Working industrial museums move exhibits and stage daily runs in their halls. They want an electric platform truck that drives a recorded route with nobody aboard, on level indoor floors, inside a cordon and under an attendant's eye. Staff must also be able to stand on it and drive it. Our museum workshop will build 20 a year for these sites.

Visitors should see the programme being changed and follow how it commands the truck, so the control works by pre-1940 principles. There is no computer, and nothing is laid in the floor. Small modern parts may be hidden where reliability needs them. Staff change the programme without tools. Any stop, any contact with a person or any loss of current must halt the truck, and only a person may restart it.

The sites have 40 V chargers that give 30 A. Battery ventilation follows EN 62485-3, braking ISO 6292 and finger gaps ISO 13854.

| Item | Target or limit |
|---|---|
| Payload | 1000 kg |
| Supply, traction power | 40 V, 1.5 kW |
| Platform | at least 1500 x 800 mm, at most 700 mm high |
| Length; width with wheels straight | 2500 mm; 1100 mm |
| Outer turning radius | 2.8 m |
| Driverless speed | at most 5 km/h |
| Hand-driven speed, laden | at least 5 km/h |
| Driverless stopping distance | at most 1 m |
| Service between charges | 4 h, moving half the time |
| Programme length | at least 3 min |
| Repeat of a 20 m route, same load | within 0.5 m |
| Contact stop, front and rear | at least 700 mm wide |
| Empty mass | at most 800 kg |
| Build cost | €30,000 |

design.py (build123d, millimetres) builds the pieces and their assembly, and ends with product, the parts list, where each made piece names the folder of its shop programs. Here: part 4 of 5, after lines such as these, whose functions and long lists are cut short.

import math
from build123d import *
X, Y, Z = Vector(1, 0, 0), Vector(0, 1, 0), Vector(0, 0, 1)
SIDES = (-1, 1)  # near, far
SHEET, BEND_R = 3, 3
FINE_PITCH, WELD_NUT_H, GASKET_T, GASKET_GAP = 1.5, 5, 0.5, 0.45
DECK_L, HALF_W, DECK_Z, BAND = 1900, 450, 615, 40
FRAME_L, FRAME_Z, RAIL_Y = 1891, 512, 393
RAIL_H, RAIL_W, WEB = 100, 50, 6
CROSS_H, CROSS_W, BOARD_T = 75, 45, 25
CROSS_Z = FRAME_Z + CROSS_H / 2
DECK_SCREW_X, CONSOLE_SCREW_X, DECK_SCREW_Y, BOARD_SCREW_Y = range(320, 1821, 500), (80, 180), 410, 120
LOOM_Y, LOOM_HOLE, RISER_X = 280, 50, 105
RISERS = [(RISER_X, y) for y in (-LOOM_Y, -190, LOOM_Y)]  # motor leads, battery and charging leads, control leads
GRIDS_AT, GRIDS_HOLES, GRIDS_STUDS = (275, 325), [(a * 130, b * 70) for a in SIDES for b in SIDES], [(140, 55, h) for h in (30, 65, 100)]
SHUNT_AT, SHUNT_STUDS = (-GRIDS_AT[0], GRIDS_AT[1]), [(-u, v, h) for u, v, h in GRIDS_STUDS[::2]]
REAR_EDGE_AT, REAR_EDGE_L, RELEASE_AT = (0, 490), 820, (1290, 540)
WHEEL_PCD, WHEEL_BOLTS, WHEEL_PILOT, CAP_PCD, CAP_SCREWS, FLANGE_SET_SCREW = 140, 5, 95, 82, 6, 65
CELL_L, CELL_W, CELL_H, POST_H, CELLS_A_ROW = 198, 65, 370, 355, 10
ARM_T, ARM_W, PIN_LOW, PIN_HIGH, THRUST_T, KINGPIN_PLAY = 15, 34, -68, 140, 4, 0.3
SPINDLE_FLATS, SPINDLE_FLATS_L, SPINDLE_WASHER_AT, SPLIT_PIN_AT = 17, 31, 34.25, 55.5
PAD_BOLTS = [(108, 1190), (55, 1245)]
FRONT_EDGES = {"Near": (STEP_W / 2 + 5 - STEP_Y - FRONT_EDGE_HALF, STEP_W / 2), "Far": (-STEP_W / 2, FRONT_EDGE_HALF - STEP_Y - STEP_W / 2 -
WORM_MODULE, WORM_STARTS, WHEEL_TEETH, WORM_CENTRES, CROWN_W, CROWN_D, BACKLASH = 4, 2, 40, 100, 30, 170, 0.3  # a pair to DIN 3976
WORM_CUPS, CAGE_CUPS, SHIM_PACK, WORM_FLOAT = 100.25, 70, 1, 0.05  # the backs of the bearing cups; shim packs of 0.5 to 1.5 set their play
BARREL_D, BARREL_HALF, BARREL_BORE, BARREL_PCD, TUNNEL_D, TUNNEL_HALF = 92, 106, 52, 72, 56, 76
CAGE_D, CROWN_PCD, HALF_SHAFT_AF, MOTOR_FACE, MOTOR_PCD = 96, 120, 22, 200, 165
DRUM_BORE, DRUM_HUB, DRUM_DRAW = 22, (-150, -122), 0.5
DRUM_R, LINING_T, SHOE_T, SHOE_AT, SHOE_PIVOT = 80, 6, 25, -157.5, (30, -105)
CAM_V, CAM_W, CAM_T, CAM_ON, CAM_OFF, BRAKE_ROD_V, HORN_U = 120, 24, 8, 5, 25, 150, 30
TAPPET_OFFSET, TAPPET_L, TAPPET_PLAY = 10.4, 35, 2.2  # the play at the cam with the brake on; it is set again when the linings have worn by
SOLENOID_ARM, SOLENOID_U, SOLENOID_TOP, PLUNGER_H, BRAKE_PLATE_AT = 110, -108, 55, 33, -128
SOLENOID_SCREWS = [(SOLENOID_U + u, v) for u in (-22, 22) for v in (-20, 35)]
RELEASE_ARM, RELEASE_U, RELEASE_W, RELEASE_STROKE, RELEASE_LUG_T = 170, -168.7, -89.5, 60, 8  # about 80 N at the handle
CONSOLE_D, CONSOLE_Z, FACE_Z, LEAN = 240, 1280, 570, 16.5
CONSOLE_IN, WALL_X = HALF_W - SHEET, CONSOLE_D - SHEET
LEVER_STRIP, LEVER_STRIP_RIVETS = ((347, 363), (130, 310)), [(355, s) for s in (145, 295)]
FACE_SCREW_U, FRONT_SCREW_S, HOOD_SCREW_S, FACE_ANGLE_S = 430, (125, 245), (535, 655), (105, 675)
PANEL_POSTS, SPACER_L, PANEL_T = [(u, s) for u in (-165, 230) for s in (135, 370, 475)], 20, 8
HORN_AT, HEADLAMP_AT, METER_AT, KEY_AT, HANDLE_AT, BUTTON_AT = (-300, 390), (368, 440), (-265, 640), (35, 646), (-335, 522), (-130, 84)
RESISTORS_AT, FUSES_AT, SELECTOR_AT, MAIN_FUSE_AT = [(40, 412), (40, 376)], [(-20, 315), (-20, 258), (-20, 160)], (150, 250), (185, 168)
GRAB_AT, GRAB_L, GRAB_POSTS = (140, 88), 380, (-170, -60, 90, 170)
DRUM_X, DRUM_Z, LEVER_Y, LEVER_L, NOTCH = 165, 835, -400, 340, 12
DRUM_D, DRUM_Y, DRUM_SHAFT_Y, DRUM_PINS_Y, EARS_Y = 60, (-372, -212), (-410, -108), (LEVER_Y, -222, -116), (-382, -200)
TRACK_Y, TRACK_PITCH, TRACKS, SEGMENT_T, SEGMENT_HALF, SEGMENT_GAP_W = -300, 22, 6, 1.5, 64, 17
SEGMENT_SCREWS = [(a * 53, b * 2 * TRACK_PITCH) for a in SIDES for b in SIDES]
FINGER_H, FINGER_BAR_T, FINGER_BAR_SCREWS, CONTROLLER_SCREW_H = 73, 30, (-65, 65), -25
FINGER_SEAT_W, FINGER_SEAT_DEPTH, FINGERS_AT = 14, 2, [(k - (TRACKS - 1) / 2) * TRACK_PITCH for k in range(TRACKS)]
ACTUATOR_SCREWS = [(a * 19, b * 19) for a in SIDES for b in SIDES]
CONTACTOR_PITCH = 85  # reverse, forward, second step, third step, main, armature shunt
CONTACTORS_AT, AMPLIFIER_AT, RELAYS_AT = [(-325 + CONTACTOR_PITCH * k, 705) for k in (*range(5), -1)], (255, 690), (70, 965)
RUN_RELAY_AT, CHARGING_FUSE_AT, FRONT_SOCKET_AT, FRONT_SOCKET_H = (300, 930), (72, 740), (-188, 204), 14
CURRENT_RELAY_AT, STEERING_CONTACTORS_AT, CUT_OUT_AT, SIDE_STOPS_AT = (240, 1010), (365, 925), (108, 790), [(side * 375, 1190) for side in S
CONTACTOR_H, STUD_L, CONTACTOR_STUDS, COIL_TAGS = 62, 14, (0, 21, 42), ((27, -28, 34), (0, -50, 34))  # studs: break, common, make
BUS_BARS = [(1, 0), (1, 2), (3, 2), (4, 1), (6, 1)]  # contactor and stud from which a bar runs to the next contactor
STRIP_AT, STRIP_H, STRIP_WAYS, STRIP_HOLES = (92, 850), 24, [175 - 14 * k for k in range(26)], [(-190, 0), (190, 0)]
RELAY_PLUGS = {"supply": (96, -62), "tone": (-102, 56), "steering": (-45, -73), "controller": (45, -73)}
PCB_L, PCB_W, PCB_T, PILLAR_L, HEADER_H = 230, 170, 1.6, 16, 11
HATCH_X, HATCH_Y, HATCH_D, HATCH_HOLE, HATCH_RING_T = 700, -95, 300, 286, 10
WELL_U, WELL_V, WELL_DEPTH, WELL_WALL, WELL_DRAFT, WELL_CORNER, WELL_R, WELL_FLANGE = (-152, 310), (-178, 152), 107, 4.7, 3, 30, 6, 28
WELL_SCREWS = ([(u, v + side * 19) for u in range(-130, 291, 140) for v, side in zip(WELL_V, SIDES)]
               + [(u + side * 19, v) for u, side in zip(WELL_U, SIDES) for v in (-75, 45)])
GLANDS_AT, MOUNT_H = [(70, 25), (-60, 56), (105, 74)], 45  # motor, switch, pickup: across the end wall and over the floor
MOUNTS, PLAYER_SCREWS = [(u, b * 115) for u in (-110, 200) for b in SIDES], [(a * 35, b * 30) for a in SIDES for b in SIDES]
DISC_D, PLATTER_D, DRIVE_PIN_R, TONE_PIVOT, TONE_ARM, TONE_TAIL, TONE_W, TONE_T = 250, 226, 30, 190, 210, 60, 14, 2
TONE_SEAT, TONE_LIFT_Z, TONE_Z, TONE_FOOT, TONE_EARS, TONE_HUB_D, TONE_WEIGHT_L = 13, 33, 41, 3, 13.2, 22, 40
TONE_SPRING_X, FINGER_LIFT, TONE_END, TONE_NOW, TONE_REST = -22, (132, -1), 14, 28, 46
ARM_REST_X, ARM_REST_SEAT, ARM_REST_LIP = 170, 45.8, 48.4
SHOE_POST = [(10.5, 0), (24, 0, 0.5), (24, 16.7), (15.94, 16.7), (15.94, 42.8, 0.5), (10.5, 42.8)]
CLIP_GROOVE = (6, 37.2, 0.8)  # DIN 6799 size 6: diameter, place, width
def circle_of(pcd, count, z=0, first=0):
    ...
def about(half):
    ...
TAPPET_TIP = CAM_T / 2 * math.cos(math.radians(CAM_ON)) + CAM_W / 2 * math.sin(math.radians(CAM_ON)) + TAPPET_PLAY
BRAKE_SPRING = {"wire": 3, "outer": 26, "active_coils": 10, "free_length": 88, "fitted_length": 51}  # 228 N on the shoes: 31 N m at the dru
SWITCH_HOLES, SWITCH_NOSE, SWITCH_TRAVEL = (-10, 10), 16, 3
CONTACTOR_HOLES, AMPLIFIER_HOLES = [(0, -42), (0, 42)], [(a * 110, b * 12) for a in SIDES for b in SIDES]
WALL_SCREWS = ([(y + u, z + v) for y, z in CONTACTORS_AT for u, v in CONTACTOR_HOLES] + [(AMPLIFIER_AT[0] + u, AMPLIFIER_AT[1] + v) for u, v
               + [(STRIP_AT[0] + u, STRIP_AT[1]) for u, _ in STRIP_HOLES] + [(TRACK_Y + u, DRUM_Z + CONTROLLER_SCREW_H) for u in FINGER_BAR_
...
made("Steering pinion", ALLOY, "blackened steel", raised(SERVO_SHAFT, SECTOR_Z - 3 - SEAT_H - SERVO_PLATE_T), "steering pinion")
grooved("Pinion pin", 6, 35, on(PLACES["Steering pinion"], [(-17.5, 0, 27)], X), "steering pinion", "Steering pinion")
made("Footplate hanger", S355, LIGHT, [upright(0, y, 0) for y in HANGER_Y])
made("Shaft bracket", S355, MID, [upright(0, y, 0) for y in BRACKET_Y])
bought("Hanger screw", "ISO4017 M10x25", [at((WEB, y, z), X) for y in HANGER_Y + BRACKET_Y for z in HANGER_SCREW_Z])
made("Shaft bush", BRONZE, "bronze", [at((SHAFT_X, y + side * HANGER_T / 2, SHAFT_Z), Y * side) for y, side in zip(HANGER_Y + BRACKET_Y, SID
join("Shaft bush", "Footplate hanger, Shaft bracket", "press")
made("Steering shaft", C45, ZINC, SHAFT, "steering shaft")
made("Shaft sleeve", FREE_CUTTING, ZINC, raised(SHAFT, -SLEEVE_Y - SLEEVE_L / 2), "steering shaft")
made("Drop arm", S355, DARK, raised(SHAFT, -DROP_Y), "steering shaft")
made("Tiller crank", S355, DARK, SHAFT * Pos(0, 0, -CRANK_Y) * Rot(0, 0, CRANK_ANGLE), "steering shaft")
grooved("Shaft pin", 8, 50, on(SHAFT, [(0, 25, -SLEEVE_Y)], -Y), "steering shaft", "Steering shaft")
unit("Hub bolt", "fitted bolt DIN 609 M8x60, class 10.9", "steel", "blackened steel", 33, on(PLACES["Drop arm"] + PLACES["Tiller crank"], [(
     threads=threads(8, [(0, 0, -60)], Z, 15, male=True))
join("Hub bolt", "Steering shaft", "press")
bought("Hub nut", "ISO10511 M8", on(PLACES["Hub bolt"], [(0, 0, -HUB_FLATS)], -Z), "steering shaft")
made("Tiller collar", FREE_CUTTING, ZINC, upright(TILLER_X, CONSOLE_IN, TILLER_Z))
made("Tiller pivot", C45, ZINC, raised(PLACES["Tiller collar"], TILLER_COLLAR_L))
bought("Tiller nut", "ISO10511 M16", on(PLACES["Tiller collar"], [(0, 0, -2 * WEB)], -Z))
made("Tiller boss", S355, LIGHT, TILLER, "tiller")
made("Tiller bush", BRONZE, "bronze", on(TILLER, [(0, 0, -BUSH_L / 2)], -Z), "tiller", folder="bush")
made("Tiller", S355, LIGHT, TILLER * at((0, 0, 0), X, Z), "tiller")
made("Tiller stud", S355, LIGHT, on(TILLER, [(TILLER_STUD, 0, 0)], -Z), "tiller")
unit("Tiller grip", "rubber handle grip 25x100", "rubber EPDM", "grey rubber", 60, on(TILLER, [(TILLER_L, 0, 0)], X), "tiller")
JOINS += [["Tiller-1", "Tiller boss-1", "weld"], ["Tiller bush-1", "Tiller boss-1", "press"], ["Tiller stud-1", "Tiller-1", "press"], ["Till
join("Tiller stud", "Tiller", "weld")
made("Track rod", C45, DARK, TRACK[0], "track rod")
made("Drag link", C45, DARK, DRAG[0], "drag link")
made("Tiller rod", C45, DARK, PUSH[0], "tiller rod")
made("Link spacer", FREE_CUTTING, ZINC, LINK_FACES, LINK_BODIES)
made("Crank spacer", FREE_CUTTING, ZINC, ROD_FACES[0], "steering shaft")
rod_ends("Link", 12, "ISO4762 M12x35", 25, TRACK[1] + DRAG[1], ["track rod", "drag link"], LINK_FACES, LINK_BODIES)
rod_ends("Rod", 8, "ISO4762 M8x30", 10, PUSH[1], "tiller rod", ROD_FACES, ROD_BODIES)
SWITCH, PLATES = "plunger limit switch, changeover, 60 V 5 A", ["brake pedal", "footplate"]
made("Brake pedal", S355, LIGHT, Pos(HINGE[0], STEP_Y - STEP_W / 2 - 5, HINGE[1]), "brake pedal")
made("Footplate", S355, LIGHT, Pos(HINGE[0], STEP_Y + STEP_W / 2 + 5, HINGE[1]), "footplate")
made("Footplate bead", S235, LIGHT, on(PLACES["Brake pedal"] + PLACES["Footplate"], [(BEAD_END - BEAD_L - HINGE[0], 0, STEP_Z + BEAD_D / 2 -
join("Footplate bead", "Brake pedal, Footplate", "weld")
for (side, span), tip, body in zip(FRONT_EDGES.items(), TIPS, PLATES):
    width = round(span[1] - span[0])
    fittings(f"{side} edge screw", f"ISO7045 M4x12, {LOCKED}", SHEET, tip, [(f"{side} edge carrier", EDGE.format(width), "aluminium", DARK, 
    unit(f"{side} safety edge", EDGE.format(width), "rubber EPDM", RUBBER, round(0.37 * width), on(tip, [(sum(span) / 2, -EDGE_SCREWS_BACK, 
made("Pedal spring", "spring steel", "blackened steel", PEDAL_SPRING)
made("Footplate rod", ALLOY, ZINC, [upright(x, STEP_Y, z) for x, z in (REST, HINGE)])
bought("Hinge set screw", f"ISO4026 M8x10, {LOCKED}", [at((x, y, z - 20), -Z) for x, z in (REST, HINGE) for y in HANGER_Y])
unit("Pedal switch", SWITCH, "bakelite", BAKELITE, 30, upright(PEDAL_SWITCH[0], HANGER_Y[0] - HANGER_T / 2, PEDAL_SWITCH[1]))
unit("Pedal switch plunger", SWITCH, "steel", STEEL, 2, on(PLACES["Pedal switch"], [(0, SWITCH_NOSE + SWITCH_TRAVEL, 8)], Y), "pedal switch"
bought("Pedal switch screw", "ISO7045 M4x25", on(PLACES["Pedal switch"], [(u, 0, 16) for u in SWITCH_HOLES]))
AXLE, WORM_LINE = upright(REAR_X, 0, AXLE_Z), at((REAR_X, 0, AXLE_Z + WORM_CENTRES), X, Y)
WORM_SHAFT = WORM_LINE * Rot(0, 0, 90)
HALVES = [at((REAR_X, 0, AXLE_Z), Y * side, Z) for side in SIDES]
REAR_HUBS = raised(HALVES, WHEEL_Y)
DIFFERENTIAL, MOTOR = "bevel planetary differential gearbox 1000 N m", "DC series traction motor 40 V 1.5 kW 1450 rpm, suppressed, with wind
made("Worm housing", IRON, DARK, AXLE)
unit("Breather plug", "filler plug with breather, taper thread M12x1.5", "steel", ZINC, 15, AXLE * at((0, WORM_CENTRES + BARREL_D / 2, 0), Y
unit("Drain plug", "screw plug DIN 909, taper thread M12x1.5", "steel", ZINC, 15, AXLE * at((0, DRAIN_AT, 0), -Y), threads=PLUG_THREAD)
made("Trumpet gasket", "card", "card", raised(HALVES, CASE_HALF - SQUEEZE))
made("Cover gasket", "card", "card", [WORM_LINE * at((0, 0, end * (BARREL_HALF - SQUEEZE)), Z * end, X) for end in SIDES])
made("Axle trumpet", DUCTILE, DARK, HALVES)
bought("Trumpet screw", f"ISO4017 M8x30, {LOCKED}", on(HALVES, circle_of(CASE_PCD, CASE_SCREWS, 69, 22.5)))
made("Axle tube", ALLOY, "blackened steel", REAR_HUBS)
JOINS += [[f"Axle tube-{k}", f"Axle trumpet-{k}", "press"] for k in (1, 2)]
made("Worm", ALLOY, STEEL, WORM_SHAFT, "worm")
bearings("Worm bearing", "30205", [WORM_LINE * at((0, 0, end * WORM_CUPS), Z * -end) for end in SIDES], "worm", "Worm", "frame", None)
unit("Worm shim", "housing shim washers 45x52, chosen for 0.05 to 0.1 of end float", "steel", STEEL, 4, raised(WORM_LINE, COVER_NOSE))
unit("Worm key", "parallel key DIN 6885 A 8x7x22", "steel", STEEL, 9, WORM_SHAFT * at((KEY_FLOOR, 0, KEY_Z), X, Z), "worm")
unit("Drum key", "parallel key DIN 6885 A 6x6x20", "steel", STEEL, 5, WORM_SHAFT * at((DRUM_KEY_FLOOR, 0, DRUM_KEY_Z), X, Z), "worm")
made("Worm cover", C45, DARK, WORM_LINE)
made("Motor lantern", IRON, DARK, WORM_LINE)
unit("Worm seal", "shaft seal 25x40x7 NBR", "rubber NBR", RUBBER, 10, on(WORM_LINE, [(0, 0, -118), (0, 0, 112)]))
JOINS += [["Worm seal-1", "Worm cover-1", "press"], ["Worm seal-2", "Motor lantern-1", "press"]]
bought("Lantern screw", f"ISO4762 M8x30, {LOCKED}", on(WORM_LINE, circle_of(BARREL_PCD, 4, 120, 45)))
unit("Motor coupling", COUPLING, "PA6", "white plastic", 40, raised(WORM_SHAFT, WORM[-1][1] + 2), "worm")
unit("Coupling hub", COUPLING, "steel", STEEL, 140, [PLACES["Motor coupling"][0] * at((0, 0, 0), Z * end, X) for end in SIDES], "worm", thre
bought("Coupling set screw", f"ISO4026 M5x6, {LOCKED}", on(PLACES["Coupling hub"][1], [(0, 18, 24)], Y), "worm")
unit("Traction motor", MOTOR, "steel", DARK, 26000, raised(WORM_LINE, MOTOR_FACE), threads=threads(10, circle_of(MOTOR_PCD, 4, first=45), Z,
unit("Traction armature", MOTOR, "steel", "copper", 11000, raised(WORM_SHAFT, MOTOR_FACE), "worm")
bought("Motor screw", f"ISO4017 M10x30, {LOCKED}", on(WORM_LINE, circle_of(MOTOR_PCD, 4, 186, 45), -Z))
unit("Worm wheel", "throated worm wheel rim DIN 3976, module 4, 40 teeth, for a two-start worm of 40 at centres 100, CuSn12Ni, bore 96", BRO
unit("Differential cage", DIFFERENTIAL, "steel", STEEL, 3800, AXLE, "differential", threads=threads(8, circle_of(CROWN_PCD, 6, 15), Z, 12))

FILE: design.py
unit("Differential side gear", DIFFERENTIAL, "steel", STEEL, 400, HALVES, REAR_WHEELS)
bought("Worm wheel screw", f"ISO4762 M8x40, {LOCKED}", on(AXLE, circle_of(CROWN_PCD, 6, -CROWN_W / 2), -Z), "differential")
bearings("Cage bearing", "32009", on(HALVES, [(0, 0, CAGE_CUPS)], -Z), "differential", "Differential cage", "frame", "Axle trumpet")
JOINS[-1][1] = "Axle trumpet-2"
unit("Cage shim", "housing shim washers 68x75, chosen to centre the wheel under the worm without end float", "steel", STEEL, 6, raised(HALVES, CAGE_CUPS))
made("Half shaft", ALLOY, "blackened steel", HALVES, REAR_WHEELS)

# Hubs and wheels
made("Front hub", DUCTILE, DARK, FRONT_HUBS, FRONT_WHEELS)
made("Rear hub", DUCTILE, DARK, REAR_HUBS, REAR_WHEELS)
bearings("Front inner bearing", "30207", on(FRONT_HUBS, [(0, 0, -11.75)], -Z), KNUCKLES, "Knuckle", FRONT_WHEELS, "Front hub")
bearings("Front outer bearing", "30205", raised(FRONT_HUBS, 18), KNUCKLES, None, FRONT_WHEELS, "Front hub")
bearings("Rear inner bearing", "32009", on(REAR_HUBS, [(0, 0, -10)], -Z), "frame", "Axle tube", REAR_WHEELS, "Rear hub")
bearings("Rear outer bearing", "32008", raised(REAR_HUBS, 15), "frame", None, REAR_WHEELS, "Rear hub")
unit("Front hub seal", "shaft seal 45x72x8 NBR", "rubber NBR", RUBBER, 30, raised(FRONT_HUBS, -39), FRONT_WHEELS)
unit("Rear hub seal", "shaft seal 55x75x8 NBR", "rubber NBR", RUBBER, 30, raised(REAR_HUBS, -39), REAR_WHEELS)
join("Front hub seal", "Front hub", "press")
join("Rear hub seal", "Rear hub", "press")
made("Spindle washer", C45, "blackened steel", raised(FRONT_HUBS, SPINDLE_WASHER_AT), KNUCKLES)
unit("Spindle nut", "castle nut DIN 935 M20x1.5", "steel", ZINC, 70, raised(PLACES["Spindle washer"], SHEET), KNUCKLES, threads=threads(20, [(0, 0, 0)], Z, 16, pitch=FINE_PITCH))
unit("Split pin", "split pin ISO 1234 4x32", "steel", ZINC, 3, [hub * at((0, 0, SPLIT_PIN_AT), X, Y) for hub in FRONT_HUBS], KNUCKLES, set=True)
unit("Axle nut", "self-locking shaft nut KM8 M40x1.5", "steel", STEEL, 85, raised(REAR_HUBS, 34), threads=threads(40, [(0, 0, 0)], Z, 9, pitch=1.5))
made("Hub cap", "aluminium 6061-T6", "aluminium", FRONT_HUBS, FRONT_WHEELS)
made("Drive flange", C45, ZINC, REAR_HUBS, REAR_WHEELS)
bought("Hub cap screw", "ISO4762 M6x30", on(FRONT_HUBS, circle_of(CAP_PCD, CAP_SCREWS, 56)), FRONT_WHEELS)
bought("Drive flange screw", f"ISO4762 M6x30, {LOCKED}", on(REAR_HUBS, circle_of(CAP_PCD, CAP_SCREWS, 56)), REAR_WHEELS)
bought("Half shaft set screw", f"ISO4026 M6x20, {LOCKED}", on(REAR_HUBS, [(0, 31, FLANGE_SET_SCREW)], Y), REAR_WHEELS)
unit("Core plug", "cup core plug 28", "steel", ZINC, 7, raised(REAR_HUBS, 72), REAR_WHEELS)
join("Core plug", "Drive flange", "press")
TYRE = "press-on solid tyre 430x100-270, 900 kg"
made("Wheel", IRON, MID, FRONT_HUBS + REAR_HUBS, FRONT_WHEELS + REAR_WHEELS)
unit("Tyre band", TYRE, "steel", DARK, 9800, PLACES["Wheel"], FRONT_WHEELS + REAR_WHEELS)
unit("Tyre", TYRE, "rubber NR", "#4b4b4b rubber", 8000, PLACES["Wheel"], FRONT_WHEELS + REAR_WHEELS)
join("Tyre band", "Wheel", "press")
bought("Wheel bolt", "ISO4017 M14x30", on(PLACES["Wheel"], circle_of(WHEEL_PCD, WHEEL_BOLTS, 24)), FRONT_WHEELS + REAR_WHEELS)


# Brake, as it stands released
def shoe_at(side, opening):
    return WORM_LINE * at((0, 0, SHOE_AT), Z * side, X * side) * Pos(*SHOE_PIVOT) * Rot(0, 0, -opening) * Pos(*SHOE_PIVOT).inverse()


CAM = WORM_LINE * Pos(0, CAM_V, 0) * Rot(0, 0, CAM_OFF)
SHOE_LIFT = [solved(lambda a: (shoe_at(side, a).inverse() * CAM * Pos(side * CAM_T / 2, -side * CAM_W / 2)).position.X - TAPPET_TIP, 0, 3) for side in SIDES]
SHOES = NEAR_SHOE, FAR_SHOE = [shoe_at(side, lift) for side, lift in zip(SIDES, SHOE_LIFT)]
SHOE_BODIES, SOLENOID = ["near brake shoe", "far brake shoe"], "pull solenoid 40 V 160 W 120 N, stroke 40, with economiser for 30 W held, and quench diode"
SPRING_FOOT = NEAR_SHOE * at((min((NEAR_SHOE.inverse() * FAR_SHOE * Pos(HORN_U, BRAKE_ROD_V + v)).position.X for v in about(12)), BRAKE_ROD_V, 0), -X)
made("Brake plate", S355, DARK, raised(WORM_LINE, BRAKE_PLATE_AT))
bought("Brake plate screw", f"ISO4017 M8x35, {LOCKED}", on(PLACES["Brake plate"], circle_of(BARREL_PCD, 4, first=45), -Z))
made("Brake drum", IRON, STEEL, WORM_SHAFT, "worm")
join("Brake drum", "Worm", "press")
unit("Drum washer", "shaft end washer 8.4x32x4", "steel", ZINC, 24, on(WORM_SHAFT, [(0, 0, DRUM_HUB[0])], -Z), "worm")
unit("Drum lock washer", "spring lock washer DIN 127 B8", "spring steel", ZINC, 2, raised(PLACES["Drum washer"], 4), "worm")
bought("Drum screw", "ISO4017 M8x20", raised(PLACES["Drum lock washer"], 2), "worm")
made("Near brake shoe", S355, "blackened steel", NEAR_SHOE, SHOE_BODIES[0])
made("Far brake shoe", S355, "blackened steel", FAR_SHOE, SHOE_BODIES[1])
bought("Brake tappet", f"ISO4026 M8x{TAPPET_L}", [shoe * at((TAPPET_TIP + TAPPET_L, CAM_V - side * TAPPET_OFFSET), X, Z) for side, shoe in zip(SIDES, SHOES)], SHOE_BODIES)
bought("Tappet lock nut", "ISO4035 M8", raised(PLACES["Brake tappet"], HORN_U - TAPPET_TIP - TAPPET_L), SHOE_BODIES)
unit("Brake lining", "woven brake lining 25x6", "bakelite", "brown plastic", 30, SHOES, SHOE_BODIES)
JOINS += [["Brake lining-1", "Near brake shoe-1", "glue"], ["Brake lining-2", "Far brake shoe-1", "glue"]]
made("Shoe post", BRONZE, "bronze", on(PLACES["Brake plate"], [(side * SHOE_PIVOT[0], SHOE_PIVOT[1]) for side in SIDES], -Z))
bought("Shoe washer", "ISO7089 M10", raised(PLACES["Shoe post"], SHOE_POST[-1][1]))
bought("Shoe screw", f"ISO4017 M10x55, {LOCKED}", raised(PLACES["Shoe washer"], 2))
bought("Brake tie bolt", "ISO4017 M8x140", on(NEAR_SHOE, [(HORN_U, BRAKE_ROD_V)], X), SHOE_BODIES[0])
made("Brake spring", "spring steel", "blackened steel", SPRING_FOOT, SHOE_BODIES[0])
made("Spring guide", FREE_CUTTING, ZINC, raised(SPRING_FOOT, BRAKE_SPRING["fitted_length"]), SHOE_BODIES[0])
bought("Brake adjusting nut", "ISO10511 M8", raised(PLACES["Spring guide"], 4), SHOE_BODIES[0])
made("Cam bush", BRONZE, "bronze", on(CAM, [(0, 0, BRAKE_PLATE_AT)], -Z), folder="bush")
join("Cam bush", "Brake plate", "press")
made("Brake cam", ALLOY, "blackened steel", CAM, "brake cam")
made("Brake lever", S355, ZINC, CAM * Pos(0, 0, -100) * Rot(0, 0, -(CAM_ON + CAM_OFF) / 2), "brake cam")
bought("Cam washer", "ISO7089 M16", raised(PLACES["Brake lever"], ARM_T / 2), "brake cam")
bought("Cam nut", "ISO10511 M16", raised(PLACES["Cam washer"], 3), "brake cam")
unit("Brake solenoid", SOLENOID, "steel", MID, 3000, WORM_LINE * Pos(SOLENOID_U, 0, BRAKE_PLATE_AT + 10), threads=threads(6, [(u - SOLENOID_U, v) for u, v in SOLENOID_SCREWS], Z, 13))
unit("Brake plunger", SOLENOID, "steel", STEEL, 400, PLACES["Brake solenoid"], "brake plunger")
bought("Solenoid screw", f"ISO7380 M6x20, {LOCKED}", on(PLACES["Brake plate"], SOLENOID_SCREWS, -Z))
PLUNGER_SEAT = PLACES["Brake solenoid"][0] * at((0, SOLENOID_TOP, PLUNGER_H), Y)
made("Plunger spring", "spring steel", "blackened steel", PLUNGER_SEAT)

# To push a dead truck, the handle in the far rail is pulled and given a quarter turn; its contact then holds the stop chain open
RELEASE = "push-pull control cable, stroke 60, with twist-lock T-handle, break contact and slotted eye"
RELEASE_END = WORM_LINE * at((RELEASE_U, 0, RELEASE_W), Y, X)
made("Release lug", S355, DARK, RELEASE_END)
join("Release lug", "Brake plate", "weld")
grooved("Release pin", 8, 26, on(PLACES["Brake lever"], [(-RELEASE_ARM, 0, -ARM_T / 2)]), "brake cam", "Brake lever")
unit("Release sleeve", RELEASE, "steel", ZINC, 70, RELEASE_END, threads=threads(12, [(0, 0, -12 - RELEASE_STROKE)], Z, 16 + RELEASE_STROKE, male=True))
unit("Release rod", RELEASE, "steel", STEEL, 45, RELEASE_END, "release rod")
bought("Release nut", "ISO4035 M12, with locking coat", on(RELEASE_END, [(0, 0, 0)], -Z))
fittings("Release screw", "ISO7045 M4x16", WEB, at((RELEASE_AT[0], RAIL_Y + WEB, RELEASE_AT[1]), Y, X), [("Release guide", RELEASE, "steel", ZINC, 260, [(0, 0)])])
unit("Release handle", RELEASE, "steel", "red plastic", 60, PLACES["Release guide"], "brake release")

# Console
FACING = Vector(-math.cos(math.radians(LEAN)), 0, math.sin(math.radians(LEAN)))
FACE, DRUM = at((0, 0, FACE_Z), FACING, -Y), upright(DRUM_X, 0, DRUM_Z, -3 * NOTCH)
PANEL, ACTUATOR = FACE * Pos(0, 0, -SHEET - SPACER_L), "rotary stepping solenoid actuator 40 V 60 W 3 N m with detents, position potentiometer, centring spring and dashpot"
made("Console shell", S235, LIGHT, Pos())
made("Tiller cheek", S235, MID, upright(0, CONSOLE_IN, 0))
made("Tiller pad", S235, MID, upright(0, CONSOLE_IN + 2 * WEB, 0))
bought("Pad bolt", "ISO4017 M12x30", on(PLACES["Tiller cheek"], PAD_BOLTS))
bought("Pad nut", "ISO10511 M12", on(PLACES["Tiller pad"], PAD_BOLTS, -Z))
made("Foot angle", S235, MID, [at((sum(CONSOLE_SCREW_X) / 2, side * CONSOLE_IN, DECK_Z), X * -side, Y * -side) for side in SIDES])
made("Face angle", S235, MID, [FACE * at((-side * CONSOLE_IN, sum(FACE_ANGLE_S) / 2, -SHEET), Y * side, X * side) for side in SIDES])
JOINS += [["Tiller cheek-1", "Console shell-1", "weld"]] + [[f"{name}-{k}", cheek, "weld"] for name in ("Foot angle", "Face angle") for k, cheek in ((1, "Console shell-1"), (2, "Tiller cheek-1"))]
bought("Console screw", "ISO4017 M8x25", [Pos(x, side * DECK_SCREW_Y, DECK_Z + 5) for x in CONSOLE_SCREW_X for side in SIDES])
bought("Console nut", "ISO10511 M8", on(PLACES["Console screw"], [(0, 0, -5 - SHEET - WEB)], -Z))
made("Console front", S235, MID, raised(FACE, -SHEET))
made("Console hood", S235, LIGHT, raised(FACE, -SHEET))
bought("Face screw", "ISO7380 M6x12", on(FACE, [(side * FACE_SCREW_U, s) for side in SIDES for s in FRONT_SCREW_S + HOOD_SCREW_S]))
weld_nuts("Face nut", PLACES["Face screw"], SHEET + 4, "Face angle")
made("Window frame", S235, ZINC, FACE)
made("Lever strip", S235, ZINC, FACE)
bought("Strip rivet", "RIVET 5x6", on(FACE, level(LEVER_STRIP_RIVETS, SHEET)))
made("Apparatus panel", LAMINATE, BAKELITE, raised(PANEL, -PANEL_T))
made("Panel spacer", FREE_CUTTING, ZINC, on(PANEL, PANEL_POSTS))
bought("Panel screw", "ISO7380 M6x45", on(FACE, [(u, s, SHEET * (s > 350)) for u, s in PANEL_POSTS]))
bought("Panel washer", "ISO7089 M6", on(PANEL, level(PANEL_POSTS, -PANEL_T), -Z))
bought("Panel nut", "ISO10511 M6", raised(PLACES["Panel washer"], WASHER[6][2]))
made("Knee rail", S235, ZINC, FACE * at((*GRAB_AT, SPACER_L + 8), X, Z))
made("Knee rail post", FREE_CUTTING, ZINC, on(FACE, [(GRAB_AT[0] + u, GRAB_AT[1]) for u in GRAB_POSTS]), folder="panel_spacer")
bought("Knee rail screw", "ISO7380 M6x35", on(PLACES["Knee rail post"], [(0, 0, -SHEET)], -Z))
fittings("Front fitting screw", "ISO7045 M4x12", SHEET, FACE, [
    ("Horn", "electric horn 40 V 20 W", "steel", LIGHT, 700, [HORN_AT]),
    ("Stop button", "emergency stop button, latching, 60 V 10 A", "bakelite", "light grey plastic", 90, [BUTTON_AT])])
fittings("Hood fitting screw", "ISO7045 M4x12", SHEET, FACE, [
    ("Headlamp", "headlamp 40 V 25 W", "steel", MID, 500, [HEADLAMP_AT]),
    ("Ampere-hour meter", "ampere-hour meter 150 A", "aluminium", "#d8d8d4 paint", 1500, [METER_AT]),
    ("Key switch", "key switch, off, on and spring-returned start, three poles, 60 V 10 A", "bakelite", BAKELITE, 110, [KEY_AT]),
    ("Hood handle", "bar handle 90", "steel", "chrome", 200, [HANDLE_AT])])
fittings("Panel fitting screw", "ISO7045 M4x16", PANEL_T, PANEL, [
    ("Dropping resistor", "wire-wound resistor 12 ohm 100 W, 29x216, on a bracket with heat shield", "ceramic", "#d8d8d4 paint", 500, RESISTORS_AT),
    ("Control fuse", "screw-cap fuse holder with fuse 10 A", "ceramic", "white plastic", 60, FUSES_AT),
    ("Mode selector", "rotary switch, hand or disc, three poles, with push contact for the horn, 60 V 10 A", "bakelite", "light grey plastic", 110, [SELECTOR_AT]),
    ("Main fuse", "cartridge fuse 150 A in its holder", "ceramic", "white plastic", 300, [MAIN_FUSE_AT])])
FRONT_PLUG = "keyed flat plug and socket with latch, two poles of 150 A and 18 of 16 A, 60 V"
fittings("Front socket screw", "ISO7045 M4x16", PANEL_T, PANEL * at((*FRONT_SOCKET_AT, -PANEL_T), -Z, -X), [("Front socket", FRONT_PLUG, "bakelite", BAKELITE, 160, [(0, 0)])])
unit("Front plug", FRONT_PLUG, "bakelite", BAKELITE, 200, PLACES["Front socket"])
fittings("Wall fitting screw", "ISO7045 M4x12", SHEET, at((WALL_X, 0, 0), -X, Y), [
    ("Run relay", "relay with two make contacts and blowout, 60 V 16 A, coil 40 V 2 W with quench diode", "bakelite", BAKELITE, 150, [(RUN_RELAY_AT[0], -RUN_RELAY_AT[1])]),
    ("Charging fuse", "strip fuse 40 A in its covered holder", "bakelite", BAKELITE, 60, [(CHARGING_FUSE_AT[0], -CHARGING_FUSE_AT[1])]),
    ("Current relay", "two-stage DC current relay with series coil 150 A, break contacts at 55 A and 140 A", "bakelite", BAKELITE, 380, [(CURRENT_RELAY_AT[0], -CURRENT_RELAY_AT[1])]),
    ("Steering contactors", "interlocked pair of DC contactors with blowout, 60 V 40 A, coils 40 V 4 W with quench diodes", "bakelite", BAKELITE, 420,
     [(STEERING_CONTACTORS_AT[0], -STEERING_CONTACTORS_AT[1])]),
    ("Steering cut-out", "thermal-magnetic circuit breaker 6 A 65 V DC with auxiliary contact", "bakelite", BAKELITE, 60, [(CUT_OUT_AT[0], -CUT_OUT_AT[1])])])
fittings("Side stop screw", "ISO7045 M4x12", SHEET, at((CONSOLE_D, 0, 0), X, Y), [
    ("Side stop button", "emergency stop button, latching, red, 60 V 10 A", "bakelite", "red plastic", 90, SIDE_STOPS_AT)])
unit("Headlamp lens", "headlamp 40 V 25 W", "glass", "white plastic", 150, raised(PLACES["Headlamp"], 22))
unit("Meter dial", "ampere-hour meter 150 A", "aluminium", MID, 50, raised(PLACES["Ampere-hour meter"], 24))
unit("Contactor", "changeover contactor 150 A with blowout and auxiliary contact, coil 40 V 8 W with quench diode", "bakelite", BAKELITE, 800, [at((WALL_X, *spot), -X, -Y) for spot in CONTACTORS_AT],
     threads=threads(6, CONTACTOR_HOLES, Z, 10) + threads(8, [(0, v, CONTACTOR_H) for v in CONTACTOR_STUDS], Z, STUD_L, male=True))
made("Bus bar", "copper", "copper", [PLACES["Contactor"][k - 1] * Pos(-CONTACTOR_PITCH / 2, CONTACTOR_STUDS[row], CONTACTOR_H) for k, row in BUS_BARS])
bought("Stud nut", "ISO4032 M8", [place * Pos(0, v, CONTACTOR_H + SHEET * ((k, row) in BUS_BARS or (k - 1 or len(CONTACTORS_AT), row) in BUS_BARS))
                                  for k, place in enumerate(PLACES["Contactor"], 1) for row, v in enumerate(CONTACTOR_STUDS)])
unit("Terminal strip", "terminal strip, 26 double ways with links, 60 V 15 A", "bakelite", BAKELITE, 330, at((WALL_X, *STRIP_AT), -X, -Y), threads=threads(6, STRIP_HOLES, Z, 10))
unit("Valve amplifier", "valve gramophone amplifier 10 W with 25 V line output and its own 40 V vibrator supply", "steel", ZINC, 4500, at((WALL_X, *AMPLIFIER_AT), -X, -Y), threads=threads(6, AMPLIFIER_HOLES, Z, 10))
bought("Wall screw", "ISO7380 M6x12", [at((CONSOLE_D, *spot), X) for spot in WALL_SCREWS])
made("Relay board", "FR4", "green", at((WALL_X - PILLAR_L, *RELAYS_AT), -X, -Y))
PILLAR = "hexagon pillar M4x16, tapped through"

unit("Board pillar", PILLAR, "brass", "brass", 4, [at((WALL_X, *spot), -X) for spot in PILLARS], threads=threads(4, [(0, 0, 0)], Z, PILLAR_L))
bought("Pillar screw", "ISO7045 M4x8", on(PLACES["Board pillar"], [(0, 0, -SHEET)], -Z))
bought("Board screw", "ISO7045 M4x8", raised(PLACES["Board pillar"], PILLAR_L + PCB_T))
made("Controller frame", S235, ZINC, Pos(DRUM_X, 0, DRUM_Z))
weld_nuts("Controller nut", PLACES["Wall screw"][-2:], 2 * SHEET, "Controller frame")
made("Drum bush", BRONZE, "bronze", upright(DRUM_X, EARS_Y[0], DRUM_Z))
bought("Drum bush screw", "ISO7045 M4x12", on(PLACES["Drum bush"], circle_of(29, 2, 4)))
bought("Drum bush nut", "ISO10511 M4", on(PLACES["Drum bush screw"], [(0, 0, -4 - SHEET)], -Z))
unit("Drum actuator", ACTUATOR, "steel", MID, 1300, at((DRUM_X, EARS_Y[1], DRUM_Z), Y, X), threads=threads(4, ACTUATOR_SCREWS, Z, 11))
unit("Drum actuator rotor", ACTUATOR, "steel", STEEL, 600, on(DRUM, [(0, 0, -EARS_Y[1])], -Z), "controller drum")
bought("Actuator screw", "ISO7045 M4x12", on(PLACES["Drum actuator"], level(ACTUATOR_SCREWS, -SHEET), -Z))
made("Drum shaft", C45, "blackened steel", DRUM, "controller drum")
made("Controller drum", LAMINATE, "brown plastic", DRUM, "controller drum")
made("Drum segment", "copper", "copper", raised(DRUM, -TRACK_Y), "controller drum")
bought("Segment screw", "ISO7045 M4x12", [DRUM * Rot(0, 0, angle) * at((DRUM_D / 2 + SEGMENT_T, 0, z - TRACK_Y), X) for angle, z in SEGMENT_SCREWS], "controller drum")
made("Controller lever", "aluminium 6061-T6", "aluminium", DRUM * at((0, 0, -LEVER_Y), Z, -X), "controller drum")
unit("Lever knob", "ball knob DIN 319 40 with stud M6", "bakelite", "white plastic", 50, on(PLACES["Controller lever"], [(LEVER_L, 0, 0)], X), "controller drum",
     threads=threads(6, [(0, 0, 0)], -Z, 11, male=True))
grooved("Drum pin", 4, 30, on(DRUM, [(0, -15, -y) for y in DRUM_PINS_Y], Y), "controller drum", "Drum shaft")
made("Finger bar", LAMINATE, "brown plastic", upright(WALL_X - SHEET - FINGER_BAR_T / 2, TRACK_Y, DRUM_Z + FINGER_H))
bought("Finger bar screw", "ISO7380 M6x20", [at((CONSOLE_D, *spot), X) for spot in BAR_SCREWS])
made("Contact finger", BRONZE, "bronze", [upright(DRUM_X, TRACK_Y - z, DRUM_Z) for z in FINGERS_AT], flexible=True)
bought("Contact screw", "ISO7045 M4x12", on(PLACES["Contact finger"], [(FINGER_X - FINGER_T, FINGER_H)], -X))

# Disc player
WELL, HATCH = Pos(HATCH_X, HATCH_Y, FRAME_Z + CROSS_H) * Rot(0, 0, 90), Pos(HATCH_X, HATCH_Y, DECK_Z)
PLAYER = WELL * Pos(0, 0, MOUNT_H + SHEET - WELL_DEPTH)
TONE, GRAMOPHONE = PLAYER * tone_arm_at(TONE_NOW), "governed gramophone motor 40 V 8 W, worm 30:1, 78 rpm, suppressed"
made("Player well", "PVC", "grey plastic", WELL)
join("Player well", "Deck board", "glue")  # its brim is bedded in sealing mastic
bought("Well screw", "TAPPING 4.2x25", on(WELL, level(WELL_SCREWS, -WELL_WALL), -Z))
unit("Well gland", "cable gland M12x1.5, long thread, IP68", "PA6", BAKELITE, 5, raised([WELL * gland_at(*spot) for spot in GLANDS_AT], WELL_WALL),
     threads=threads(12, [(0, 0, 0)], -Z, 12, male=True, pitch=FINE_PITCH))
unit("Gland nut", "gland lock nut M12x1.5", "PA6", BAKELITE, 1, on(PLACES["Well gland"], [(0, 0, -WELL_WALL)], -Z), threads=threads(12, [(0, 0, 0)], Z, 5, pitch=FINE_PITCH))
unit("Rubber mount", "rubber mount 30x45, two threads M6", "rubber NR", RUBBER, 50, on(PLAYER, level(MOUNTS, -SHEET - MOUNT_H)), threads=threads(6, [(0, 0, 0), (0, 0, MOUNT_H - 10)], Z, 10))
bought("Mount screw", "ISO7380 M6x12", on(PLACES["Rubber mount"], [(0, 0, -WELL_WALL)], -Z) + on(PLAYER, MOUNTS))
made("Motor board", S235, MID, raised(PLAYER, -SHEET))
unit("Player motor", GRAMOPHONE, "steel", ZINC, 900, PLACES["Motor board"], threads=threads(4, PLAYER_SCREWS, -Z, 11))
unit("Player spindle", GRAMOPHONE, "steel", STEEL, 90, PLACES["Motor board"], "turntable")
bought("Player motor screw", "ISO7045 M4x12", on(PLAYER, PLAYER_SCREWS))
made("Platter", "aluminium 6061-T6", "aluminium", raised(PLAYER, 2), "turntable")
bought("Platter set screw", "ISO4026 M5x10", on(PLACES["Platter"], [(0, 15, 6)], Y), "turntable")
bought("Disc drive pin", "ISO2338 4x12", on(PLACES["Platter"], [(DRIVE_PIN_R, 0, 12)]), "turntable")
unit("Program disc", "shellac gramophone disc 250, cut with the route", "bakelite", BAKELITE, 190, raised(PLACES["Platter"], 20), "turntable")
made("Pickup post", "stainless steel 303", STEEL, TONE)
bought("Pickup post nut", "ISO10511 M6", on(TONE, [(0, 0, -SHEET)], -Z))
bought("Pickup clip", "DIN6799 6", raised(TONE, CLIP_GROOVE[1] + 0.05))
made("Pickup hub", "brass C360", "brass", TONE, "pickup hub")
bought("Pickup pivot pin", "ISO2338 3x8", [TONE * at((0, side * (TONE_EARS - 7.5), TONE_LIFT_Z), Y * side) for side in SIDES], "pickup hub")
join("Pickup pivot pin", "Pickup hub", "press")
NEEDLE_SEAT = TONE * Pos(TONE_SPRING_X, 0, TONE_Z - NEEDLE_SPRING["fitted_length"])
made("Needle spring", "spring steel", "blackened steel", NEEDLE_SEAT, "pickup hub")
bought("Needle stop screw", f"ISO7045 M4x30, {LOCKED}", TONE * Pos(TONE_SPRING_X, 0, TONE_Z + TONE_T + 0.15), "pickup hub")  # guides the spring, and catches the arm before the needle meets the platter
made("Pickup arm", "brass C260", "brass", TONE, "pickup arm")
unit("Pickup", "moving-iron gramophone pickup with needle", "bakelite", BAKELITE, 60, TONE * Pos(TONE_ARM, 0, TONE_Z), "pickup arm", threads=threads(3, [(-2, 0), (-18, 0)], -Z, 8))
bought("Pickup screw", "ISO7045 M3x8", on(PLACES["Pickup"], [(-2, 0, TONE_T), (-18, 0, TONE_T)]), "pickup arm")
made("Pickup weight", "brass C360", "brass", on(TONE, [(-TONE_TAIL, 0, TONE_LIFT_Z)], -X), "pickup arm")
bought("Pickup weight screw", "ISO7045 M4x12", on(PLACES["Pickup weight"], [(0, 0, -TONE_T)], -Z), "pickup arm")
unit("Finger lift", PILLAR, "brass", "brass", 4, TONE * Pos(*FINGER_LIFT, TONE_Z + TONE_T), "pickup arm", threads=threads(4, [(0, 0, 0)], Z, PILLAR_L))
bought("Finger lift screw", "ISO7045 M4x8", on(PLACES["Finger lift"], [(0, 0, -TONE_T)], -Z), "pickup arm")
made("Arm rest", S235, MID, PLAYER * tone_arm_at(TONE_REST) * at((ARM_REST_X, 0, 0), X, Y))
join("Arm rest", "Motor board", "weld")
TONE_LIFT = solved(lambda a: TONE_LIFT_Z + Vector(-TONE_TAIL, TONE_FOOT - TONE_LIFT_Z).rotate(Axis.Z, a).Y, 0, 10)
LIGHT_SWITCH = "plunger limit switch 60 V 3 A, operating force 0.3 N"
unit("End-of-disc switch", LIGHT_SWITCH, "bakelite", BAKELITE, 30, PLAYER * END_SWITCH)
unit("End switch plunger", LIGHT_SWITCH, "steel", STEEL, 2, on(PLACES["End-of-disc switch"], [(0, SWITCH_NOSE + SWITCH_TRAVEL, 8)], Y), "end switch")
bought("End switch screw", "ISO7045 M4x25", on(PLACES["End-of-disc switch"], [(u, 0, 16) for u in SWITCH_HOLES]))
bought("End switch nut", "ISO10511 M4", on(PLACES["End-of-disc switch"], [(u, 0, -SHEET) for u in SWITCH_HOLES], -Z))
made("Hatch ring", S235, DARK, HATCH)
made("Hatch lid", S235, LIGHT, raised(HATCH, HATCH_RING_T), "hatch")
made("Lid spigot", S235, LIGHT, raised(HATCH, HATCH_RING_T - SHEET), "hatch")
bought("Lid rivet", "RIVET 5x6", on(raised(PLACES["Hatch lid"], SHEET), LID_RIVETS), "hatch")
JOINS += [["Disc drive pin-1", "Platter-1", "press"], ["Program disc-1", "Platter-1", "rests"], ["Hatch ring-1", "Deck sheet-1", "weld"]]


# ---- Order of assembly ----

def fit(names, way=None, travel=60, only=None, back=False):
    """Steps for the copies of these pieces; without a way, each comes in along its own z, or with back from behind."""
    steps = []
    for name in names.split(", "):
        ways = {}
        for k, place in enumerate(PLACES[name], 1):
            if not only or k in only:
                ways.setdefault(tuple(round(v, 5) for v in (Plane(place).z_dir * (-1 if back else 1) if way is None else way)), []).append(f"{name}-{k}")
        steps += [{"put": put, "from": list(direction), "travel": travel} for direction, put in ways.items()]
    return steps


def together(copies, *moves):
    """One step for the parts of a bought unit, or for a group; moves lead from its place outward."""
    path = {"path": [list(move) for move in moves]} if len(moves) > 1 else {"from": list(moves[0].normalized()), "travel": moves[0].length}
    return [{"put": copies.split(", "), **path}]


def group(name, steps, *moves):
    return [{"group": name, "steps": steps}, *together(f"@{name}", *moves)]


def hub_steps(end, k, out):
    inner, outer = (f"{end} {which} bearing cone-{k}, {end} {which} bearing cup-{k}" for which in ("inner", "outer"))
    return (group(f"{end.lower()} hub {k}", fit(f"{end} hub", only=[k]) + together(inner, out * -50) + fit(f"{end} hub seal", only=[k], back=True), out * 120)
            + together(outer, out * 60))


def spring_steps(first, under):
    return (fit("Leaf spring", only=[first, first + 1]) + fit("U-bolt", travel=140, only=range(2 * first - 1, 2 * first + 3))
            + fit(under, -Z, only=[1, 2]) + fit("U-bolt nut", only=range(4 * first - 3, 4 * first + 5)))


def rod_steps(rod, name, ends, way):
    steps = fit(rod)
    for k in ends:
        out = -Plane(PLACES[f"{name} end"][k - 1]).x_dir
        steps += group(f"{name.lower()} end {k}", together(f"{name} end-{k}, {name} end ball-{k}", Z) + fit(f"{name} lock nut", -out, only=[k]), out * 40)
    return group(rod.lower(), steps, way)


LEVER_WAY = Plane(PLACES["Controller lever"][0]).x_dir
FRAME_STEPS = (
    fit("Near rail") + fit("Cleat", Y, only=range(1, 6)) + fit("Rail rivet", only=range(1, 11))
    + group("front member", fit("Front member") + fit("Spring hanger", -Z, only=[1, 2]), Y * 100)
    + group("cross member 1", fit("Cross member", only=[1]) + fit("Shackle post", -Z, only=[1, 2]), Y * 100)
    + group("cross member 2", fit("Cross member", only=[2]) + fit("Spring hanger", -Z, only=[3, 4]), Y * 100)
    + group("cross member 3", fit("Cross member", only=[3]) + fit("Shackle post", -Z, only=[3, 4]), Y * 100)
    + fit("Cross member", Y, 100, only=[4]) + group("far rail", fit("Far rail") + fit("Cleat", -Y, only=range(6, 11)) + fit("Rail rivet", only=range(11, 21)), Y * 100)
    + fit("Member rivet") + fit("Spring bearer", -Z, 180) + group("apron", fit("Rear apron, Motor cover nut") + fit("Corner guard", X), X * 220) + fit("Apron rivet") + fit("Frame grommet", -X, 20)
    + fit("Shackle bush", travel=25, back=True) + together("Rear edge carrier-1, Rear safety edge-1", X * 40) + fit("Rear edge screw")
    + fit("Starting resistor, Shunt resistor", -Z, 220) + fit("Resistor screw"))
BRAKE_STEPS = (
    fit("Worm shim", -X) + fit("Cover gasket", only=[1]) + group("worm cover", fit("Worm cover") + fit("Worm seal", -X, only=[1]), X * -70)
    + group("brake plate", fit("Brake plate") + fit("Release lug", X) + fit("Cam bush") + fit("Brake cam", -X, 80) + fit("Brake lever, Release pin, Cam washer, Cam nut")
            + group("solenoid", fit("Brake solenoid, Plunger spring") + fit("Brake plunger", Z, 110), X * 40) + fit("Solenoid screw"), X * -120)
    + fit("Brake plate screw") + fit("Drum key", travel=6) + fit("Brake drum", -X) + fit("Drum washer, Drum lock washer, Drum screw, Shoe post")
    + group("near shoe", fit("Near brake shoe") + fit("Brake lining", Y, only=[1]) + fit("Brake tappet, Tappet lock nut", only=[1]), X * -50)
    + group("far shoe", fit("Far brake shoe") + fit("Brake lining", -Y, only=[2]) + fit("Brake tappet, Tappet lock nut", only=[2]), X * -50)
    + fit("Shoe washer, Shoe screw") + fit("Brake tie bolt", travel=150) + fit("Brake spring, Spring guide, Brake adjusting nut", travel=80))
REAR_AXLE_STEPS = (
    fit("Worm housing") + fit("Worm", X, 280) + together("Worm bearing cone-1, Worm bearing cup-1", X * -80) + together("Worm bearing cone-2, Worm bearing cup-2", X * 80)
    + fit("Cover gasket", only=[2]) + group("lantern", fit("Motor lantern") + fit("Worm seal", X, 100, only=[2]), X * 70) + fit("Lantern screw", travel=120) + fit("Worm key", travel=12)
    + group("differential", together("Differential cage-1, Differential side gear-1, Differential side gear-2", Z) + fit("Worm wheel", Y, 100) + fit("Worm wheel screw")
            + fit("Cage bearing cone", travel=40, back=True), Z * -10.5, Y * 150)
    + fit("Trumpet gasket")
    # The taper roller bearings come apart: each cup is pressed on to its shim while the trumpet's flange lies on a ring, so that no press force passes the rollers
    + [step for k, side in enumerate(SIDES, 1)
       for step in group(f"trumpet {k}", fit("Axle trumpet, Axle tube", travel=90, only=[k]) + fit("Cage shim, Cage bearing cup", Y * -side, only=[k]), Y * (40 * side))]
    + fit("Trumpet screw, Drain plug, Breather plug", travel=35) + BRAKE_STEPS
    + group("motor", together("Traction motor-1, Traction armature-1", Z) + together("Motor coupling-1, Coupling hub-1, Coupling hub-2", X * -60) + fit("Coupling set screw"), X * 100)
    + [step for k, (u, _, _) in enumerate(circle_of(MOTOR_PCD, 4, first=45), 1) for step in together(f"Motor screw-{k}", X * -35, Y * (4 * u))]
    + fit("Spring saddle", only=[3, 4]) + spring_steps(3, "Spring saddle")
    + hub_steps("Rear", 1, -Y) + hub_steps("Rear", 2, Y) + fit("Axle nut") + fit("Half shaft", travel=480) + fit("Drive flange, Drive flange screw, Half shaft set screw, Core plug"))
FRONT_AXLE_STEPS = (
    fit("Axle beam, Beam end plate, Kingpin lug, Servo plate, Seat block") + spring_steps(1, "Clamp plate")
    + [step for k in range(4) for step in together(f"Bush-{k + 1}", Plane(PLACES["Bush"][k]).z_dir * 25, X * 80)]
    + fit("Kingpin nipple", travel=15) + fit("Knuckle", travel=80) + fit("Kingpin thrust bearing, Kingpin shim", X) + fit("Kingpin", travel=200) + fit("Cotter pin", travel=70)
    + [step for k in (1, 2) for step in group(f"lock stop {k}", fit("Lock stop screw, Lock stop nut", only=[k], back=True), Z * -30)] + fit("Track arm", -Z)
    + together("Steering gearmotor-1, Steering gearmotor shaft-1", Z * 60) + fit("Gearmotor screw, Steering pinion, Pinion pin")
    + group("sector", fit("Sector sleeve, Steering sector"), Z * 140) + group("clutch arm", fit("Clutch arm, Clutch peg"), Z * 60)
    + fit("Drag arm, Kingpin washer, Kingpin nut") + together("Clutch solenoid-1, Clutch pin-1", Z * 60)
    + fit("Link spacer", only=[1, 2]) + rod_steps("Track rod", "Link", (1, 2), Z * -60) + fit("Link end screw", only=[1, 2])
    + [step for k in (1, 2) for step in hub_steps("Front", k, Plane(FRONT_HUBS[k - 1]).z_dir)] + fit("Spindle washer, Spindle nut") + fit("Split pin", travel=40, back=True) + fit("Hub cap, Hub cap screw"))
RELEASE_STEPS = (
    together("Release guide-1, Release handle-1", Y * 130) + fit("Release screw")
    + group("release end", together("Release sleeve-1, Release rod-1", Z) + fit("Release nut", travel=90), X * 25, Z * 70))
PLATFORM_STEPS = (
    fit("Footplate hanger, Shaft bracket", -X) + [step for k in range(8) for step in together(f"Hanger screw-{k + 1}", X * 75, Z * 120)]
    + fit("Shaft bush", travel=30) + together("Pedal switch-1, Pedal switch plunger-1", Y * -40) + fit("Pedal switch screw")
    + fit("Shaft sleeve, Drop arm", -X, 80) + fit("Steering shaft", Y, 700) + fit("Tiller crank", Y, 30) + fit("Shaft pin") + fit("Hub bolt", travel=65) + fit("Hub nut", travel=15)
    + fit("Link spacer", travel=20, only=[3, 4]) + rod_steps("Drag link", "Link", (3, 4), Z * -20) + fit("Link end screw", travel=40, only=[3, 4])
    + fit("Footplate rod", -Y, 440, only=[1]) + fit("Pedal spring", Z, 45)
    + [step for k, name in enumerate(PLATES, 1) for step in group(name, fit(name.capitalize()) + fit("Footplate bead", only=[k]), Z * 45)]
    + fit("Footplate rod", -Y, 440, only=[2]) + fit("Hinge set screw")
    + [step for side in FRONT_EDGES for step in together(f"{side} edge carrier-1, {side} safety edge-1", X * -50)] + fit("Near edge screw, Far edge screw")
    + group("toe guard", fit("Toe guard") + together("Marker lamp-1, Marker lens-1", X * -40) + fit("Charging socket, Guard fitting screw"), X * -10, Y * -240)
    + fit("Toe guard screw") + fit("Cable clamp screw, Cable clamp, Cable clamp nut", travel=22))
BOX_STEPS = (
    group("battery box", fit("Battery box") + fit("Door pad, Tray runner", Z, 420) + fit("Floor bar", -Z) + fit("Box hanger", Z, 80) + fit("Battery plug, Plug screw"), Z * -60)
    + fit("Box bolt, Box nut", travel=35))
BATTERY_STEPS = (
    fit("Tray stop", Y, only=[2]) + fit("Tray screw", only=[2, 4])
    + group("battery", fit("Cell tray") + fit("Tray end, Tray handle", Z, 250) + fit("Roller bar", -Z) + fit("Tray roller", travel=30)
            + [step for k in range(2 * CELLS_A_ROW) for step in together(f"Battery cell-{k + 1}", Z * 380)] + fit("Cell link, Battery fuse, Battery lug, Post screw, Link cover, Post cover"), Y * -850)
    + fit("Tray stop", -Y, only=[1]) + fit("Tray screw", only=[1, 3]) + together("Battery lead plug-1", X * 45, Y * -150))
PLAYER_STEPS = (
    fit("Motor board") + fit("Arm rest", Z) + fit("Pickup post, Pickup post nut") + together("Player motor-1, Player spindle-1", Z * -50)
    + together("End-of-disc switch-1, End switch plunger-1", Z * 40) + fit("Player motor screw, End switch screw, End switch nut")
    + fit("Rubber mount", -Z) + fit("Mount screw", only=range(5, 9)) + fit("Platter") + fit("Platter set screw", travel=20) + fit("Disc drive pin, Program disc, Pickup hub")
    + fit("Pickup clip", -Plane(TONE).x_dir, 20) + fit("Needle spring")
    + group("pickup arm", fit("Pickup arm, Pickup weight, Pickup weight screw, Finger lift, Finger lift screw", travel=20) + fit("Pickup", -Z) + fit("Pickup screw"), Z * 60)
    + fit("Pickup pivot pin", travel=12) + fit("Needle stop screw")
    + group("well", fit("Player well, Well gland, Gland nut", travel=20), Z * -120) + fit("Mount screw", only=range(1, 5)))
CONTROLLER_STEPS = (
    fit("Controller frame, Controller nut, Drum bush, Drum bush screw, Drum bush nut") + together("Drum actuator-1, Drum actuator rotor-1", Y * 40) + fit("Actuator screw")
    + group("drum", fit("Controller drum") + fit("Drum segment", Plane(DRUM).x_dir) + fit("Segment screw"), X * -80)
    + fit("Drum shaft", -Y, 320) + fit("Controller lever", -Y) + fit("Drum pin", travel=40, back=True)
    + group("contacts", fit("Finger bar") + fit("Contact finger", -X) + fit("Contact screw"), Z * 110))
CONSOLE_STEPS = (
    group("console", fit("Console shell") + fit("Tiller cheek", Y) + fit("Foot angle", -X, 240)
          + group("near face angle", fit("Face angle", only=[1]) + fit("Face nut", only=range(5, 9)), FACING * 60)
          + group("far face angle", fit("Face angle", only=[2]) + fit("Face nut", only=range(1, 5)), FACING * 60), Z * 60)
    + fit("Console screw") + [step for k, nut in enumerate(PLACES["Console nut"], 1) for step in together(f"Console nut-{k}", Z * -50, Y * (nut.position.Y / 4))]
    + [step for name, last in (("Contactor", 5), ("Bus bar", 4), ("Stud nut", 15))
       for step in fit(name, travel=260, only=range(1, last + 1)) + together(", ".join(f"{name}-{k + 1}" for k in range(last, len(PLACES[name]))), X * -90, Y * 40, X * -170)]
    + fit("Terminal strip, Valve amplifier", travel=260) + group("controller", CONTROLLER_STEPS, X * -260) + fit("Wall screw, Finger bar screw, Board pillar, Pillar screw, Relay board, Board screw")
    + fit("Run relay, Charging fuse, Current relay, Steering contactors, Steering cut-out, Wall fitting screw, Side stop button, Side stop screw")
    # The hood is wired through the open front, and stays; the front is the service cover, and unplugs
    + group("hood", fit("Console hood") + together("Headlamp-1, Headlamp lens-1", FACING * 40) + together("Ampere-hour meter-1, Meter dial-1", FACING * 40)
            + fit("Key switch, Hood handle, Hood fitting screw"), LEVER_WAY * 300) + fit("Face screw", only=[3, 4, 7, 8])
    + group("console front", fit("Console front, Lever strip, Strip rivet, Horn, Stop button, Front fitting screw, Knee rail post") + fit("Knee rail", FACING) + fit("Knee rail screw, Window frame, Panel screw")
            + fit("Panel spacer", back=True)
            + group("panel", fit("Apparatus panel, Dropping resistor, Control fuse, Mode selector, Main fuse, Panel fitting screw")
                    + together("Front socket-1, Front plug-1", FACING * -40) + fit("Front socket screw"), FACING * -80)
            + fit("Panel washer, Panel nut"), FACING * 300) + fit("Face screw", only=[1, 2, 5, 6]) + fit("Lever knob")
    + fit("Tiller pad", Y) + fit("Pad bolt, Pad nut, Tiller collar")
    + group("tiller", fit("Tiller boss, Tiller, Tiller stud, Tiller bush") + fit("Tiller grip", travel=110), Y * -10, X * -200) + fit("Tiller pivot", travel=90) + fit("Tiller nut, Crank spacer")
    + rod_steps("Tiller rod", "Rod", (1, 2), Y * 40) + fit("Rod end screw"))
ORDER = (
    FRAME_STEPS + group("rear axle", REAR_AXLE_STEPS, Z * -300) + group("front axle", FRONT_AXLE_STEPS, Z * -300)
    + fit("Shackle", -Z, 100) + fit("Spring pin", travel=85) + fit("Eye nut, Spring pin nipple", travel=25)
    + fit("Motor cover, Motor cover screw") + RELEASE_STEPS + PLATFORM_STEPS + BOX_STEPS + BATTERY_STEPS
    + fit("Battery door", -Y, only=[1]) + fit("Battery door", Y, only=[2]) + fit("Door screw")
    + [step for k, place in enumerate(PLACES["Wheel"], 1) for out in [Plane(place).z_dir]
       for step in group(f"wheel {k}", fit("Wheel", only=[k]) + together(f"Tyre band-{k}, Tyre-{k}", out * 110), out * 70, Y * math.copysign(150, out.Y))] + fit("Wheel bolt")
    + group("deck board", fit("Deck board") + group("player", PLAYER_STEPS, Z * -40) + fit("Well screw", travel=150), Z * 160)
    + group("deck", fit("Deck sheet, Hatch ring, Deck grommet"), Z * 60) + fit("Deck screw, Deck board screw") + CONSOLE_STEPS
    + group("lid", fit("Lid spigot, Hatch lid, Lid rivet"), Z * 40))


# ---- Cables ----

# Cables that run together are laced into looms, and give way where they cross; neither is drawn
POWER, CHARGE, HARNESS, MULTICORE, TWIN, WIRE = 10, 6, 12, 7, 5, 3  # diameters of 25 mm2 and 6 mm2 cable, and of the control cables
BEND = 3.1  # bend radius in diameters
CONDUIT, CORE, CONDUIT_R = 7, 2, 63
RED, BLUE, GREY = "red rubber", "blue rubber", "grey rubber"
CABLES = []


def cable(d, finish, *corners, bodies=("frame", "frame"), carried=1, radius=None):
    """A cable along straight runs with rounded corners. bodies: what carries its first points, and its last."""
    corners = [Vector(corner) for corner in corners]
    ways = [(b - a).normalized() for a, b in zip(corners, corners[1:])]
    points = [(corners[0], ways[0])]
    for corner, before, after in zip(corners[1:], ways, ways[1:]):
        tangent = (radius or BEND * d) * math.tan(math.radians(before.get_angle(after) / 2))
        points += [(corner - before * tangent, before), (corner + after * tangent, after)]
    points.append((corners[-1], ways[-1]))
    carriers = [bodies[0]] * carried + ["frame"] * (len(points) - carried - 1) + [bodies[1]]
    CABLES.append({"d": d, "finish": finish, "through": [[body, list(point), list(way)] for body, (point, way) in zip(carriers, points)]})


def lead(name, spot, way, length, copy=1):
    """A terminal of a piece, and the corner at which its lead turns."""
    return [(PLACES[name][copy - 1] * Pos(Vector(spot) + way * run)).position for run in (0, length)]


def behind(name, length, spot=(0, 0), copy=1):
    return lead(name, spot, -Z, length, copy)


def stud(copy, row, length, beside=0):
    return lead("Contactor", (0, CONTACTOR_STUDS[row] + beside, CONTACTOR_H + STUD_L), Z, length, copy)


def auxiliary(copy, beside):
    return lead("Contactor", (beside, 52, 18), Y, 19, copy)


def terminal(number, length=22):
    return lead("Terminal strip", (STRIP_WAYS[number - 1], 0, STRIP_H), Z, length)


def header(name, length):
    return lead("Relay board", (*RELAY_PLUGS[name], PCB_T + HEADER_H), Z, length)


def loom(side, across, up, start=None, top=DECK_Z + 18):
    """A lane of the loom: forward from start through the cross members, and up through the deck."""
    y, z = side * LOOM_Y + across, CROSS_Z + up
    return [(start, y, z)] * bool(start) + [(RISER_X + up, y, z), (RISER_X + up, y, top)]


def upward(across, up, start=None):
    """A lane of the far loom, and on between the front plug and the amplifier."""
    return [*loom(1, across, up, start, DECK_Z + 60), (146 + up / 2, LOOM_Y - 40 + across, AMPLIFIER_AT[1] + 70), (172 + up / 2, 200 + across, STRIP_AT[1] - 20)]


def riser(back, across, top):
    """A lane up through the battery leads' own grommet."""
    return [(RISERS[1][0] + back, RISERS[1][1] + across, z) for z in (CROSS_Z - 5, top)]


def inside(u, s, depth):
    """A corner behind the console's face."""
    return (FACE * Pos(u, s, -depth)).position


def front_socket(v, length, side=-1):
    return lead("Front socket", (26 * side, v, FRONT_SOCKET_H / 2), X * side, length)[::-1]


def service_loop(v, reach):
    """From the front plug toward the far cheek, with slack to lift the front off and unplug it."""
    return lead("Front plug", (26, v, FRONT_SOCKET_H + 10), X, reach)


def gland(copy, before, after):
    return [(PLACES["Well gland"][copy - 1] * Pos(0, 0, run)).position for run in (-before, after)]


# Traction
for name, length, finish, side in (("Battery fuse", LIMITER_L, RED, 1), ("Battery lug", 33, BLUE, -1)):
    plug = lead("Battery lead plug", (20, 0, -26 - 7 * side), X, 42 - 7 * side)
    post = lead(name, (0, -length, 6), -Y, 0)[0]
    cable(POWER, finish, post, (post.X, plug[1].Y, post.Z), *plug[::-1])
feeds = [lead("Battery plug", (-18, -8 - 8 * side, 13), -X, 52 + 6 * side) + [(360, 6 * side - 245, CROSS_Z - 5)] for side in SIDES]
cable(POWER, BLUE, *feeds[0], *riser(6, -6, DECK_Z + 50), *stud(2, 0, 50)[::-1])
cable(POWER, RED, *feeds[1], *riser(6, 6, DECK_Z + 45), (72, 200, DECK_Z + 36), (72, 402, DECK_Z + 36), *service_loop(-30, 188)[::-1])
cable(POWER, RED, *behind("Main fuse", 50, (5.5, 0)), inside(-60, 190, 70), *front_socket(-30, 36))
cable(POWER, RED, *behind("Main fuse", 39, (-5.5, 0)), inside(-60, 215, 60), *front_socket(30, 36))
cable(POWER, RED, *service_loop(30, 160), inside(-372, 560, 45), *behind("Ampere-hour meter", 40, (-5.5, 0))[::-1])
cable(POWER, RED, *behind("Ampere-hour meter", 40, (5.5, 0)), *lead("Current relay", (0, -50, 20), -Y, 30)[::-1])
cable(POWER, RED, *lead("Current relay", (0, 50, 20), Y, 35), (140, 110, 790), *stud(5, 2, 38)[::-1])
for spot, lane, end in zip(MOTOR_STUDS, ((0, 11, 1750), (11, 11, 1730), (0, 0, 1710), (11, 0, 1690)), (stud(1, 2, 62), stud(1, 1, 35), stud(2, 1, 38, -5), stud(3, 1, 35, -5))):
    cable(POWER, RUBBER, *lead("Traction motor", Vector(spot) + Y * 16, Y, 70), *loom(-1, *lane), *end[::-1])
# The motor rides on the axle and the resistors on the frame, so their leads meet only at the contactors
grids = [lead("Starting resistor", Vector(spot) + X * 10, X, 35) for spot in GRIDS_STUDS]
for start, across, end in zip(grids, (-11, 0, 11), (stud(3, 1, 35, 5), stud(3, 2, 48), stud(4, 1, 35))):
    top = start[1] + Z * (85 - across)
    over_motor = [top, top - Y * 135] if across < 0 else [top]
    cable(POWER, RUBBER, *start, *over_motor, (1700 - across, -200, FRAME_Z - 25), *loom(-1, across, -11, 1700 - across), *end[::-1])
shunt = [lead("Shunt resistor", Vector(spot) - X * 10, -X, 35) for spot in SHUNT_STUDS]
for start, lane, end in zip(shunt, ((-11, 0, 1785), (-11, 11, 1765)), (stud(2, 1, 62, 5), stud(6, 0, 40))):
    cable(POWER, RUBBER, *start, start[1] + Z * 100, *loom(-1, *lane), *end[::-1])

# Steering motor
cable(CHARGE, RED, *stud(5, 1, 26), *lead("Steering cut-out", (0, 24, 26), Z, 70)[::-1])
